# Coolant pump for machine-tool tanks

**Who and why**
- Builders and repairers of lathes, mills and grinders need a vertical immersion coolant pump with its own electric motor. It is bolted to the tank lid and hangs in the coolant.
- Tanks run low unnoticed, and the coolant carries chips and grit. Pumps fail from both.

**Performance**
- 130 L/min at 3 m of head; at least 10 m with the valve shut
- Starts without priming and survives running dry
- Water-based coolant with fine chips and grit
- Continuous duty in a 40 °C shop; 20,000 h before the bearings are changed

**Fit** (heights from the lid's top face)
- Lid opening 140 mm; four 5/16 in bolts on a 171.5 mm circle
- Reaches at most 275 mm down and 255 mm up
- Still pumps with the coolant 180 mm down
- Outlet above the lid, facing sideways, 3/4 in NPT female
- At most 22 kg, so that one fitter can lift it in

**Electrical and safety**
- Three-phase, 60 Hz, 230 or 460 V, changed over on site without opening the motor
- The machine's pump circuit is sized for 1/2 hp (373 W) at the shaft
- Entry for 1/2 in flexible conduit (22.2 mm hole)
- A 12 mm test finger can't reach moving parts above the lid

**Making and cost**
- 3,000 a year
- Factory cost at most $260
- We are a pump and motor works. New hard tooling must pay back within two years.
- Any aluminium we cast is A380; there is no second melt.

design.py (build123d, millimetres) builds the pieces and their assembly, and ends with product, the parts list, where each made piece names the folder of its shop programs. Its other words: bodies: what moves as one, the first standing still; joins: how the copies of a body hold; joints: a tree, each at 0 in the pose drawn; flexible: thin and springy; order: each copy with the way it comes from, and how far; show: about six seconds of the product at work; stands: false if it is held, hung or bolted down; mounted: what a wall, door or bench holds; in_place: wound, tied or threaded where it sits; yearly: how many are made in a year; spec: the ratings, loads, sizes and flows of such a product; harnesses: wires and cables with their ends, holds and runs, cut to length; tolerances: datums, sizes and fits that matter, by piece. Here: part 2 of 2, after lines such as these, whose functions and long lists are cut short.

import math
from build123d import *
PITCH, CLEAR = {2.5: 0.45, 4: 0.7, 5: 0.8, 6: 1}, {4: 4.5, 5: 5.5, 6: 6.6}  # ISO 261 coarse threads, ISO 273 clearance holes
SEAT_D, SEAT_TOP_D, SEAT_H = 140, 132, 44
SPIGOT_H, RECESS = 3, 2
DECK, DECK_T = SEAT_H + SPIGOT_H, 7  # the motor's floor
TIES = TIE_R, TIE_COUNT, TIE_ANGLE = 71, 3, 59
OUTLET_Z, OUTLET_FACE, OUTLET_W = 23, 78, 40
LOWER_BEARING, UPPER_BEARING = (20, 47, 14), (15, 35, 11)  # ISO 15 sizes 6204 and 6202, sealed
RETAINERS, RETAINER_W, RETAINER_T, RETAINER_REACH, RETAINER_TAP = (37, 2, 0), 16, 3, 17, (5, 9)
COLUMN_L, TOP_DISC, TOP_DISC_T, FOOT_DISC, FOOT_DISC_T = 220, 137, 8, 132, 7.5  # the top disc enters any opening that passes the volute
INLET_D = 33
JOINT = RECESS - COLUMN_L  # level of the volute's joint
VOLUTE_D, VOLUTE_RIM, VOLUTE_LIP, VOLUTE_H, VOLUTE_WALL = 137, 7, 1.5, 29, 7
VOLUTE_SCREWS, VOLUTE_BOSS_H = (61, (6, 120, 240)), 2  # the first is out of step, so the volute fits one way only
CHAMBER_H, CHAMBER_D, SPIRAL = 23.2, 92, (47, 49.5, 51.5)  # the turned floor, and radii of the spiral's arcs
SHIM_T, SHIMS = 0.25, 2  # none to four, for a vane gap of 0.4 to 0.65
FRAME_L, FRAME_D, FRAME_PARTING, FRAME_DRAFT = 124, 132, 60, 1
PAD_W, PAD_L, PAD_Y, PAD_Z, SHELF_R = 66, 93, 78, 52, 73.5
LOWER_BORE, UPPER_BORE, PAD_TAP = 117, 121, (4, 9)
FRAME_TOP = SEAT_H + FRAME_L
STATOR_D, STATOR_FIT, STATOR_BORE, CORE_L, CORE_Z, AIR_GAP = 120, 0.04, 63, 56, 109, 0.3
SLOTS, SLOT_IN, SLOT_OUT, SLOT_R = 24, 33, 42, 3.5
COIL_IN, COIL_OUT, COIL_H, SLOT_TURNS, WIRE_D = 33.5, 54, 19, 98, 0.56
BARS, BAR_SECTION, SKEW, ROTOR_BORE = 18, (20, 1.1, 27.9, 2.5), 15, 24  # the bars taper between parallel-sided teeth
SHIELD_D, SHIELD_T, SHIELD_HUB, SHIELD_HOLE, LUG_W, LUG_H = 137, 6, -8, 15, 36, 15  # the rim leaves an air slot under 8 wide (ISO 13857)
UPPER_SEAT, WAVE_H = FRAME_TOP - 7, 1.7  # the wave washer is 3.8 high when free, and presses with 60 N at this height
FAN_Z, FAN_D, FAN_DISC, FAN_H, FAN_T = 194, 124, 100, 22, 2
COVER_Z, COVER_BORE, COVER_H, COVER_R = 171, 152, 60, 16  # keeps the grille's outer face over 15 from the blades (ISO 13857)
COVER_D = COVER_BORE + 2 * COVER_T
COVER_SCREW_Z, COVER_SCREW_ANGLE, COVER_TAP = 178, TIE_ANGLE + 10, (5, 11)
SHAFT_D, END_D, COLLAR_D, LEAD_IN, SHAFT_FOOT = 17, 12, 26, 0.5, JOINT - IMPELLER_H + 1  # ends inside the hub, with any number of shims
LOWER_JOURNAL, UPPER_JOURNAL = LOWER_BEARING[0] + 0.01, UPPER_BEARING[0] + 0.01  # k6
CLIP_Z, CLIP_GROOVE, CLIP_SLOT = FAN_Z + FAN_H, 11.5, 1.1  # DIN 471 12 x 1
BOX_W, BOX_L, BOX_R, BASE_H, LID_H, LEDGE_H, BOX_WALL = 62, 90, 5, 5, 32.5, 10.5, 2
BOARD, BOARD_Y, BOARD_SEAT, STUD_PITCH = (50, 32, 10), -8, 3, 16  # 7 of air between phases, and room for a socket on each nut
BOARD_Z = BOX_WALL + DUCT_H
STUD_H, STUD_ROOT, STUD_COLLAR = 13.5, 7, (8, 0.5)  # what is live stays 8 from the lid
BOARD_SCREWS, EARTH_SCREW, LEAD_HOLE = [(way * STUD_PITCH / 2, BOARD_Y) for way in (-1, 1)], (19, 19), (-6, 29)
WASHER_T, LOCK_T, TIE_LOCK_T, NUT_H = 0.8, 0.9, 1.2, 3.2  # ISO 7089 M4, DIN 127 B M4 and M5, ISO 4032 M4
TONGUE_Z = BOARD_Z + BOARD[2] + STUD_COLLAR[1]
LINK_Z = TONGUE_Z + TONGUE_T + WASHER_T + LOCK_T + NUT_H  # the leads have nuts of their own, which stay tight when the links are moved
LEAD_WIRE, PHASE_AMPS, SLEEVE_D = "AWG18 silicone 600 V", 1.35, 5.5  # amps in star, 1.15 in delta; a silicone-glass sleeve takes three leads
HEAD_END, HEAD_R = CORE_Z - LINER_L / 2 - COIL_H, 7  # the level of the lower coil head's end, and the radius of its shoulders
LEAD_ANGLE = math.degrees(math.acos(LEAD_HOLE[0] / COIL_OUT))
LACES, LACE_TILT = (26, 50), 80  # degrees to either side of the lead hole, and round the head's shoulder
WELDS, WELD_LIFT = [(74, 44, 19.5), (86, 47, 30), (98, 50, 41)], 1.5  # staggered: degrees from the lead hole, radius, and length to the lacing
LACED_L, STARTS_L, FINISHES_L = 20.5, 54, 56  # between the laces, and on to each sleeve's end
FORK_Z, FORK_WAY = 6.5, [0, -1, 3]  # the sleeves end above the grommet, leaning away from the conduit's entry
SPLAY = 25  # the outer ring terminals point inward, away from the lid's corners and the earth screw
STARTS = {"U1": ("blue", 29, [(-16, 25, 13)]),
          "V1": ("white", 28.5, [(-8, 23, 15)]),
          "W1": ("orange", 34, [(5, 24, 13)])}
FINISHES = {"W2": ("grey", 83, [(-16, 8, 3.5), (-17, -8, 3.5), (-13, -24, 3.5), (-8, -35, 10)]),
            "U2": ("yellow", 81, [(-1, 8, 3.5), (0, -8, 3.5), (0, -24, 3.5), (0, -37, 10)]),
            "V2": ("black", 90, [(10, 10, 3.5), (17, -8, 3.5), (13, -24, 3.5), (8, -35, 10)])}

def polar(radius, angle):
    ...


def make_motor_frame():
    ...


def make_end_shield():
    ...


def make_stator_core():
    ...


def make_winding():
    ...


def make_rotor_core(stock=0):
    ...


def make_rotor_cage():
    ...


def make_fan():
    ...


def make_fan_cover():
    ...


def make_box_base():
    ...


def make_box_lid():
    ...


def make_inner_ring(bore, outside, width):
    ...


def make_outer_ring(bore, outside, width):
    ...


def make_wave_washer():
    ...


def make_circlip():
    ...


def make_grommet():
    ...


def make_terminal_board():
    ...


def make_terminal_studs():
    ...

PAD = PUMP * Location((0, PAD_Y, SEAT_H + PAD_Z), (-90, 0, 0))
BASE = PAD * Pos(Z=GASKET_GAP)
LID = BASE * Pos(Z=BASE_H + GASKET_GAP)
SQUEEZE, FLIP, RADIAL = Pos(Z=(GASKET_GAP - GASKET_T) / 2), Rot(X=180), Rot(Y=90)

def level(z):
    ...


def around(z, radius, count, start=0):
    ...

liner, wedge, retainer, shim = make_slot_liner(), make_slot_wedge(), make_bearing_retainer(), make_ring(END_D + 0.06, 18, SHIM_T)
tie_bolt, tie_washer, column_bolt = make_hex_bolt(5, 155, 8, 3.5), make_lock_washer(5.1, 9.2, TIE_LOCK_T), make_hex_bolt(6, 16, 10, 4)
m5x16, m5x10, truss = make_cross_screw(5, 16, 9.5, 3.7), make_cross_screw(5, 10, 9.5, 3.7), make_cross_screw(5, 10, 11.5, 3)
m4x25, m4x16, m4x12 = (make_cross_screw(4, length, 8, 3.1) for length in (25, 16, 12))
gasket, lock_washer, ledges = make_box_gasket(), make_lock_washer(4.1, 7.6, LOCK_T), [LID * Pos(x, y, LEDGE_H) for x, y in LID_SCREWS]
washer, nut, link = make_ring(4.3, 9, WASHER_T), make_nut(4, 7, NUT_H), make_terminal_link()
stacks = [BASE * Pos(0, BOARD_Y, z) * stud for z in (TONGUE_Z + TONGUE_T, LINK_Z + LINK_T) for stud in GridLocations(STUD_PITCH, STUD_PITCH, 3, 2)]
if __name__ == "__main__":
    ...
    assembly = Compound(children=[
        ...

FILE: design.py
        level(DECK - LOWER_BEARING[2]) * make_inner_ring(*LOWER_BEARING),  # Lower bearing inner ring-1
        level(DECK - LOWER_BEARING[2]) * make_outer_ring(*LOWER_BEARING),  # Lower bearing outer ring-1
        *[place * retainer for place in around(DECK, *RETAINERS)],  # Bearing retainer
        *[place * m5x10 for place in around(DECK + RETAINER_T, *RETAINERS)],  # Retainer screw with thread lock
        level(CORE_Z) * make_rotor_core(),  # Rotor core-1
        level(CORE_Z) * make_rotor_cage(),  # Rotor cage-1
        level(SEAT_H) * make_motor_frame(),  # Motor frame-1
        level(CORE_Z) * make_stator_core(),  # Stator core-1
        *[place * liner for place in around(CORE_Z, 0, SLOTS)],  # Slot liner
        *[place * wedge for place in around(CORE_Z, 0, SLOTS)],  # Slot wedge
        level(CORE_Z) * make_winding(),  # Winding-1
        level(UPPER_SEAT) * make_inner_ring(*UPPER_BEARING),  # Upper bearing inner ring-1
        level(UPPER_SEAT) * make_outer_ring(*UPPER_BEARING),  # Upper bearing outer ring-1
        level(UPPER_SEAT + UPPER_BEARING[2]) * make_wave_washer(),  # Wave washer-1
        level(FRAME_TOP) * make_end_shield(),  # End shield-1
        *[place * tie_washer for place in around(FRAME_TOP + LUG_H, *TIES)],  # Tie bolt lock washer
        *[place * tie_bolt for place in around(FRAME_TOP + LUG_H + TIE_LOCK_T, *TIES)],  # Tie bolt
        level(FAN_Z) * make_fan(),  # Fan-1
        level(CLIP_Z) * Rot(Z=90) * make_circlip(),  # Fan circlip-1
        level(COVER_Z) * make_fan_cover(),  # Fan cover-1
        *[place * RADIAL * truss for place in around(COVER_SCREW_Z, COVER_D / 2, TIE_COUNT, COVER_SCREW_ANGLE)],  # Cover screw with thread lock
        *[place * SQUEEZE * gasket for place in (PAD, BASE * Pos(Z=BASE_H))],  # Box gasket
        BASE * make_box_base(),  # Box base-1
        BASE * Pos(*LEAD_HOLE) * make_grommet(),  # Grommet-1
        BASE * Pos(0, BOARD_Y, BOARD_Z) * make_terminal_board(),  # Terminal board-1
        BASE * Pos(0, BOARD_Y, BOARD_Z + BOARD[2]) * make_terminal_studs(),  # Terminal studs-1
        *[BASE * Pos(x, y, BOARD_Z + BOARD_SEAT) * m4x16 for x, y in BOARD_SCREWS],  # Board screw with thread lock
        *[place * washer for place in stacks],  # Terminal washer
        *[place * Pos(Z=WASHER_T) * lock_washer for place in stacks],  # Terminal lock washer
        *[place * Pos(Z=WASHER_T + LOCK_T) * nut for place in stacks],  # Terminal nut
        *[BASE * Pos(0, BOARD_Y, LINK_Z) * place * link for place in GridLocations(STUD_PITCH, 1, 3, 1)],  # Terminal link
        BASE * Pos(*EARTH_SCREW, BOX_WALL) * washer,  # Earth washer-1
        BASE * Pos(*EARTH_SCREW, BOX_WALL + WASHER_T + LOCK_T) * m4x12,  # Earth screw-1
        LID * make_box_lid(),  # Box lid-1
        *[place * lock_washer for place in (*ledges, BASE * Pos(*EARTH_SCREW, BOX_WALL + WASHER_T))],  # Lock washer
        *[place * Pos(Z=LOCK_T) * m4x25 for place in ledges],  # Lid screw
    ])


def copies(name, count):
    return [f"{name}-{k + 1}" for k in range(count)]


def made(name, material, finish):
    return {name: {"folder": name.lower().replace(" ", "_"), "material": material, "finish": finish}}


def bearing(which, size, *grams):
    return {f"{which} bearing {ring} ring": {"bought": f"deep groove ball bearing {size}", "material": "bearing steel 100Cr6", "finish": "ground steel", "grams": mass}
            for ring, mass in zip(("inner", "outer"), grams)}


def put(names, way, travel):
    return {"put": [names] if isinstance(names, str) else names, "from": way, "travel": travel}


def in_box(x, y, z):
    return (BASE * Pos(x, y, z)).position


def on_head(row, angle, radius, z, way):
    """A place on the lower coil head, on that row's side of the lead hole, and the way round toward the hole."""
    turn = LEAD_ANGLE - row * angle
    return {"on": "Winding-1", "at": (level(z) * Pos(*polar(radius, turn))).position, way: outward(turn + row * 90)}


def sleeved(*via):
    return {"via": list(via), "cover": "white sleeve"}


def motor_leads(name, leads, row, sleeve):
    """Three leads from their welds on the coil head, through frame and grommet, to the near (1) or far (-1) row of studs."""
    out, down = polar(HEAD_R + SLEEVE_D / 2, LACE_TILT)
    holds = {f"lace {k}": {"by": "tape", **on_head(row, angle, COIL_OUT - HEAD_R + out, HEAD_END + HEAD_R - down, "along")}
             for k, angle in enumerate(LACES, 1)}  # glass tape, varnished with the winding, takes the pull off the welds
    holds["fork"] = {"at": in_box(LEAD_HOLE[0], LEAD_HOLE[1] + row * SLEEVE_D / 2 - 1, FORK_Z), "along": FORK_WAY}
    mouth = (PAD * Pos(*LEAD_HOLE, LOWER_BORE / 2 - PAD_Y)).position  # led toward the hole's middle, off its edge
    ends, wires, runs = {}, [], [sleeved("lace 2", LACED_L, "lace 1", sleeve, mouth, "fork")]
    for column, (angle, radius, reach), (net, (colour, length, points)) in zip((-1, 0, 1), WELDS, leads.items()):
        coil, stud = f"coil {net}", f"stud {net}"
        ends[coil] = {"by": "weld", **on_head(row, angle, radius, HEAD_END - WELD_LIFT, "out")}  # a sleeve of its own is pushed over each weld
        ends[stud] = {"on": "Terminal studs-1", "by": "ring M4", "at": in_box(column * STUD_PITCH, BOARD_Y + row * STUD_PITCH / 2, TONGUE_Z),
                      "out": [*polar(1, row * (90 + column * SPLAY)), 0], "row": ABOVE, "after": "Board screw with thread lock-1"}
        runs += [sleeved(coil, reach, "lace 2"), ["fork", length, *[in_box(*point) for point in points], stud]]
        wires.append([net, f"{coil}.1", f"{stud}.1", f"{LEAD_WIRE} {colour}", PHASE_AMPS])
    return {"name": name, "after": "Winding-1", "ends": ends, "holds": holds, "runs": runs, "wires": wires}


def fits(*rounds, datum=None, faces=()):
    """Bands on diameters (d, z, band), and on the distance of faces (x, z, plus or minus) from the datum face."""
    features = [{"at": [d / 2, 0, z], "size": band} for d, z, band in rounds] + [{"at": [x, 0, z], "place": band} for x, z, band in faces]
    return {"features": features} | ({"datums": [datum]} if datum else {})


def outward(angle):
    x, z = polar(1, angle)
    return [x, 0, z]


GREY = "#82878f paint"
FAN_END, PUMP_END, ABOVE = [0, -1, 0], [0, 1, 0], [0, 0, 1]
LOWER_RINGS, UPPER_RINGS = ([f"{which} bearing {ring} ring-1" for ring in ("inner", "outer")] for which in ("Lower", "Upper"))
RUBBER_RINGS = ["Slinger-1", "Lower V-ring-1", "Upper V-ring-1"]
TERMINALS = "motor terminal board 50 x 32, six M4 studs, 690 V, 16 A"
STUD_STACK = "Terminal washer", "Terminal lock washer", "Terminal nut"

product = {
    "name": "Vertical immersion coolant pump",
    "yearly": 3000,
    "pieces": {
        **made("Flange housing", "cast iron", GREY),
        **made("Column", "cast iron", GREY),
        **made("Volute", "cast iron", GREY),
        **made("Motor frame", "cast iron", GREY),
        **made("End shield", "cast iron", GREY),
        **made("Impeller", "PP-GF30", "#e4dcbc plastic"),
        **made("Shaft", "steel C45", GREY),
        **made("Rotor core", "electrical steel M400-50A", "#8a3324 paint"),
        **made("Rotor cage", "aluminium A380", "aluminium"),  # its bars and rings are sized for this alloy
        **made("Stator core", "electrical steel M400-50A", "varnished steel"),
        **made("Slot liner", "polyester film", "white plastic"),
        **made("Slot wedge", "polyester film", "white plastic"),
        **made("Winding", "copper winding", "copper"),
        **made("Bearing retainer", "steel DC01", "zinc steel"),
        **made("Fan", "PP", "#e4dcbc plastic"),
        **made("Fan cover", "steel DC01", GREY),
        **made("Box base", "aluminium A380", GREY),
        **made("Box lid", "aluminium A380", GREY),
        **made("Box gasket", "rubber NBR", "black rubber"),
        **made("Slinger", "rubber NBR", "black rubber"),
        **bearing("Lower", "6204-2RS sealed, 20 x 47 x 14, 13.5 kN", 32, 74),
        **bearing("Upper", "6202-2RS sealed, 15 x 35 x 11, 8 kN", 14, 31),
        "Lower V-ring": {"bought": "V-ring shaft seal VA-16, for shafts 15.5 to 17.5, NBR", "material": "rubber NBR", "finish": "black rubber", "grams": 0.8},
        "Upper V-ring": {"bought": "V-ring shaft seal VA-14, for shafts 13.5 to 15.5, NBR", "material": "rubber NBR", "finish": "black rubber", "grams": 0.7},
        "Wave washer": {"bought": "wave spring washer for bearing 6202, 34.6 x 29 x 0.4, 60 N", "material": "spring steel", "finish": "bright steel", "grams": 0.9, "flexible": True},
        "Riser O-ring": {"bought": "ORING 25x2.5", "material": "rubber NBR"},
        "Column bolt with thread lock": {"bought": "ISO4017 M6x16", "finish": GREY},
        "Tie bolt": {"bought": "motor through bolt M5x155, hexagon head", "material": "steel", "finish": GREY, "grams": 24,
                     "threads": [{"male": True, "d": 5, "pitch": 0.8, "from": [0, 0, -130], "to": [0, 0, -155]}]},
        "Tie bolt lock washer": {"bought": "spring lock washer M5, DIN 127 B, 5.1 x 9.2 x 1.2", "material": "zinc steel", "finish": "zinc steel", "grams": 0.4},
        "Volute screw with thread lock": {"bought": "ISO7045 M5x16", "material": "stainless steel 304"},
        "Impeller screw with thread lock": {"bought": "ISO4017 M5x12", "material": "stainless steel 304"},
        "Impeller washer": {"bought": "large washer ISO 7094 M5, 18 x 2, stainless", "material": "stainless steel 304", "finish": "stainless steel", "grams": 3.6},
        "Shim": {"bought": "shim ring 12 x 18 x 0.25, stainless, DIN 988", "material": "stainless steel 304", "finish": "stainless steel", "grams": 0.3},
        "Retainer screw with thread lock": {"bought": "ISO7045 M5x10"},
        "Fan circlip": {"bought": "shaft circlip DIN 471 12 x 1, groove 11.5 x 1.1", "material": "spring steel", "finish": "blackened spring steel", "grams": 0.5, "flexible": True},
        "Cover screw with thread lock": {"bought": "truss head screw M5x10, cross recess", "material": "steel", "finish": "zinc steel", "grams": 2.6,
                                         "threads": [{"male": True, "d": 5, "pitch": 0.8, "from": [0, 0, 0], "to": [0, 0, -10]}]},
        "Grommet": {"bought": "rubber grommet for a 16 mm hole, 16 x 12, 2 mm panel", "material": "rubber", "finish": "black rubber", "grams": 1.4, "flexible": True},
        # The installer brings three lines to the top nuts of U1, V1, W1 and earth to its screw, by conduit, behind 6 A fuses, contactor and overload relay.
        "Terminal board": {"bought": TERMINALS, "material": "BMC", "finish": "black plastic", "grams": 27},
        "Terminal studs": {"bought": TERMINALS, "material": "brass", "finish": "brass", "grams": 13,
                           "threads": [{"male": True, "d": 4, "pitch": PITCH[4], "from": (stud * Pos(Z=STUD_COLLAR[1])).position, "to": (stud * Pos(Z=STUD_H)).position}
                                       for stud in GridLocations(STUD_PITCH, STUD_PITCH, 3, 2)]},
        "Terminal link": {"bought": "terminal link for M4 studs at 16 mm, brass", "material": "brass", "finish": "brass", "grams": 1.2},
        "Terminal nut": {"bought": "ISO4032 M4", "material": "brass", "finish": "brass"},
        "Terminal washer": {"bought": "ISO7089 M4", "material": "brass", "finish": "brass"},
        "Terminal lock washer": {"bought": "spring lock washer M4, DIN 127 B, 4.1 x 7.6 x 0.9", "material": "zinc steel", "finish": "zinc steel", "grams": 0.2},
        "Board screw with thread lock": {"bought": "ISO7045 M4x16"},
        "Lock washer": {"bought": "spring lock washer M4, DIN 127 B, 4.1 x 7.6 x 0.9", "material": "zinc steel", "finish": "zinc steel", "grams": 0.2},
        "Earth screw": {"bought": "ISO7045 M4x12"},
        "Earth washer": {"bought": "ISO7089 M4"},
        "Lid screw": {"bought": "ISO7045 M4x25"},
    },
    "bodies": {
        "frame": ["Flange housing-1"],
        "rotor": ["Shaft-1", "Rotor core-1", "Rotor cage-1", LOWER_RINGS[0], UPPER_RINGS[0], "Fan-1", "Fan circlip-1", *RUBBER_RINGS,
                  *copies("Shim", SHIMS), "Impeller-1", "Impeller washer-1", "Impeller screw with thread lock-1"],
    },
    "joins": [
        ["Rotor cage-1", "Rotor core-1", "overmould"],  # die cast into the core
        *[[name, "Shaft-1", "press"] for name in ("Rotor core-1", LOWER_RINGS[0], UPPER_RINGS[0], "Fan-1", "Impeller-1", *RUBBER_RINGS)],  # the rubber is stretched on
        ["Stator core-1", "Motor frame-1", "press"],
        *[[name, other, "glue"] for name in copies("Slot liner", SLOTS) for other in ("Stator core-1", "Winding-1")],  # here and below, baked varnish
        *[[name, "Winding-1", "glue"] for name in copies("Slot wedge", SLOTS)],
    ],
    "joints": [{"name": "spin", "type": "hinge", "on": "frame", "moves": "rotor", "at": level(DECK).position, "axis": PUMP_END}],  # clockwise, seen on the fan
    # Both ends of each phase; the ring terminals are crimped, tinned copper with nylon sleeves
    "harnesses": [motor_leads("Phase starts", STARTS, 1, STARTS_L), motor_leads("Phase finishes", FINISHES, -1, FINISHES_L)],
    "order": [
        {"group": "rotor", "steps": [
            {"put": ["Rotor core-1"]}, put("Rotor cage-1", FAN_END, 85),  # cast in place through the slots, not pushed in
            put("Shaft-1", PUMP_END, 165), put(LOWER_RINGS, PUMP_END, 290), put(UPPER_RINGS, FAN_END, 65)]},
        {"group": "stator", "steps": [
            {"put": ["Stator core-1"]}, put(copies("Slot liner", SLOTS), FAN_END, 70), put(copies("Slot wedge", SLOTS), FAN_END, 70),
            {"put": ["Winding-1"], "in_place": "wound"},  # coils and wedges are drawn in together
            put("Motor frame-1", PUMP_END, 120)]},  # the leads lie in the stator's bore meanwhile, and are then fed out through the pad
        {"group": "box", "steps": [{"put": ["Box base-1"]}, put("Grommet-1", ABOVE, 15)]},
        {"put": ["Flange housing-1"]},
        put("@rotor", FAN_END, 290),
        *[{"put": [name], "path": [[0, -3, 0], [x, 0, 0]]} for name, x in zip(copies("Bearing retainer", 2), (70, -70))],
        put(copies("Retainer screw with thread lock", 2), FAN_END, 180),
        put("@stator", FAN_END, 180),
        put("Wave washer-1", FAN_END, 55),
        put("End shield-1", FAN_END, 65),
        put(copies("Tie bolt lock washer", 3), FAN_END, 10),
        put(copies("Tie bolt", 3), FAN_END, 160),
        put("Upper V-ring-1", FAN_END, 45),
        put("Lower V-ring-1", PUMP_END, 270),
        put("Slinger-1", PUMP_END, 260),
        put("Riser O-ring-1", PUMP_END, 20),
        put("Column-1", PUMP_END, 245),
        *[{"put": [name], "path": [[0, 20, 0], [x, 0, 0]]} for name, x in zip(copies("Column bolt with thread lock", 4), (50, -50, -50, 50))],
        *[put(name, PUMP_END, 30) for name in copies("Shim", SHIMS)],
        put("Impeller-1", PUMP_END, 30),
        put("Impeller washer-1", PUMP_END, 10),
        put("Impeller screw with thread lock-1", PUMP_END, 15),
        put("Volute-1", PUMP_END, 35),
        put(copies("Volute screw with thread lock", 3), PUMP_END, 40),
        put("Fan-1", FAN_END, 30),
        put("Fan circlip-1", FAN_END, 10),
        put("Fan cover-1", FAN_END, 55),
        *[put(name, outward(COVER_SCREW_ANGLE + 120 * k), 15) for k, name in enumerate(copies("Cover screw with thread lock", 3))],
        put("Box gasket-1", ABOVE, 10),
        put("@box", ABOVE, 15),  # the ring terminals pass the grommet one at a time
        put(["Terminal board-1", "Terminal studs-1"], ABOVE, 15),  # over the far row's leads, one in each duct
        put([*copies("Board screw with thread lock", 2), "Earth washer-1"], ABOVE, 40),
        *[put(copies(name, 12)[:6], ABOVE, 20) for name in STUD_STACK],
        put(copies("Terminal link", 3), ABOVE, 20),  # U1-W2, V1-U2, W1-V2 for 230 V; two across W2, U2, V2 for 460 V
        *[put(copies(name, 12)[6:], ABOVE, 20) for name in STUD_STACK],
        put("Lock washer-5", ABOVE, 30),
        put("Earth screw-1", ABOVE, 40),
        put("Box gasket-2", ABOVE, 30),
        put("Box lid-1", ABOVE, 30),
        put(copies("Lock washer", 4), ABOVE, 25),
        put(copies("Lid screw", 4), ABOVE, 50),
    ],
    "show": [{"move": {"spin": 180}, "seconds": 1.5}, {"move": {"spin": 1800}, "seconds": 4.5, "steady": True}],
    "stands": False,
    "mounted": ["Flange housing-1"],
    "tolerances": {
        "Motor frame": fits((LOWER_BORE, SPIGOT_H / 2, "H7"), (STATOR_D, CORE_Z - SEAT_H, "H6"), (UPPER_BORE, FRAME_L - SPIGOT_H / 2, "H7")),
        "Stator core": fits((STATOR_D + STATOR_FIT, 0, "js5")),
        "Rotor core": fits((ROTOR_BORE, 0, "H6")),
        "Shaft": fits((LOWER_JOURNAL, DECK - LOWER_BEARING[2] / 2, [-0.008, 0.005]), (UPPER_JOURNAL, UPPER_SEAT + UPPER_BEARING[2] / 2, [-0.009, 0.002]),  # k6
                      datum=[COLLAR_D / 2 - 1, 0, DECK], faces=[(END_D / 2 + 1, JOINT, 0.1)]),
        # With the shaft's, these lengths set the vane gaps: 0.25 either way, which the shims take up
        "Flange housing": fits(datum=[TOP_DISC / 2 - 2, 0, RECESS], faces=[(LOWER_BEARING[1] / 2 - 1.5, DECK - LOWER_BEARING[2], 0.05)]),
        "Column": fits(datum=[INLET_D, 0, 0], faces=[(INLET_D, -COLUMN_L, 0.1)]),
        "Volute": fits(datum=[-VOLUTE_SCREWS[0], 0, 0], faces=[(INLET_D, -CHAMBER_H, 0.05)]),
    },
    "spec": {
        "size": [162, 479, None], "volts": 230, "watts": 373, "rpm": 3400,  # three-phase, 60 Hz, also 460 V; watts at the shaft
        "mates": [["Flange housing-1", "3/4 NPT"], ["Flange housing-1", "PCD 171.5"],
                  ["Flange housing-1", "housing seat 6204"], ["End shield-1", "housing seat 6202"], ["Shaft-1", "shaft seat 6204"], ["Shaft-1", "shaft seat 6202"]],
        "loads": [{"joint": "spin", "newton_metres": 3.1},  # at starting; 1.05 when running
                  *[{"in": name, "bar": 1.25} for name in ("Volute-1", "Column-1", "Flange housing-1")]],
        "flows": [{"of": "coolant", "bar": 1.25, "in": (level(inlet) * Pos(X=12)).position, "out": (level(OUTLET_Z) * Pos(Y=2 - OUTLET_FACE)).position}
                  for inlet in (JOINT - VOLUTE_H + 1, JOINT + FOOT_DISC_T - 2)],
    },
}
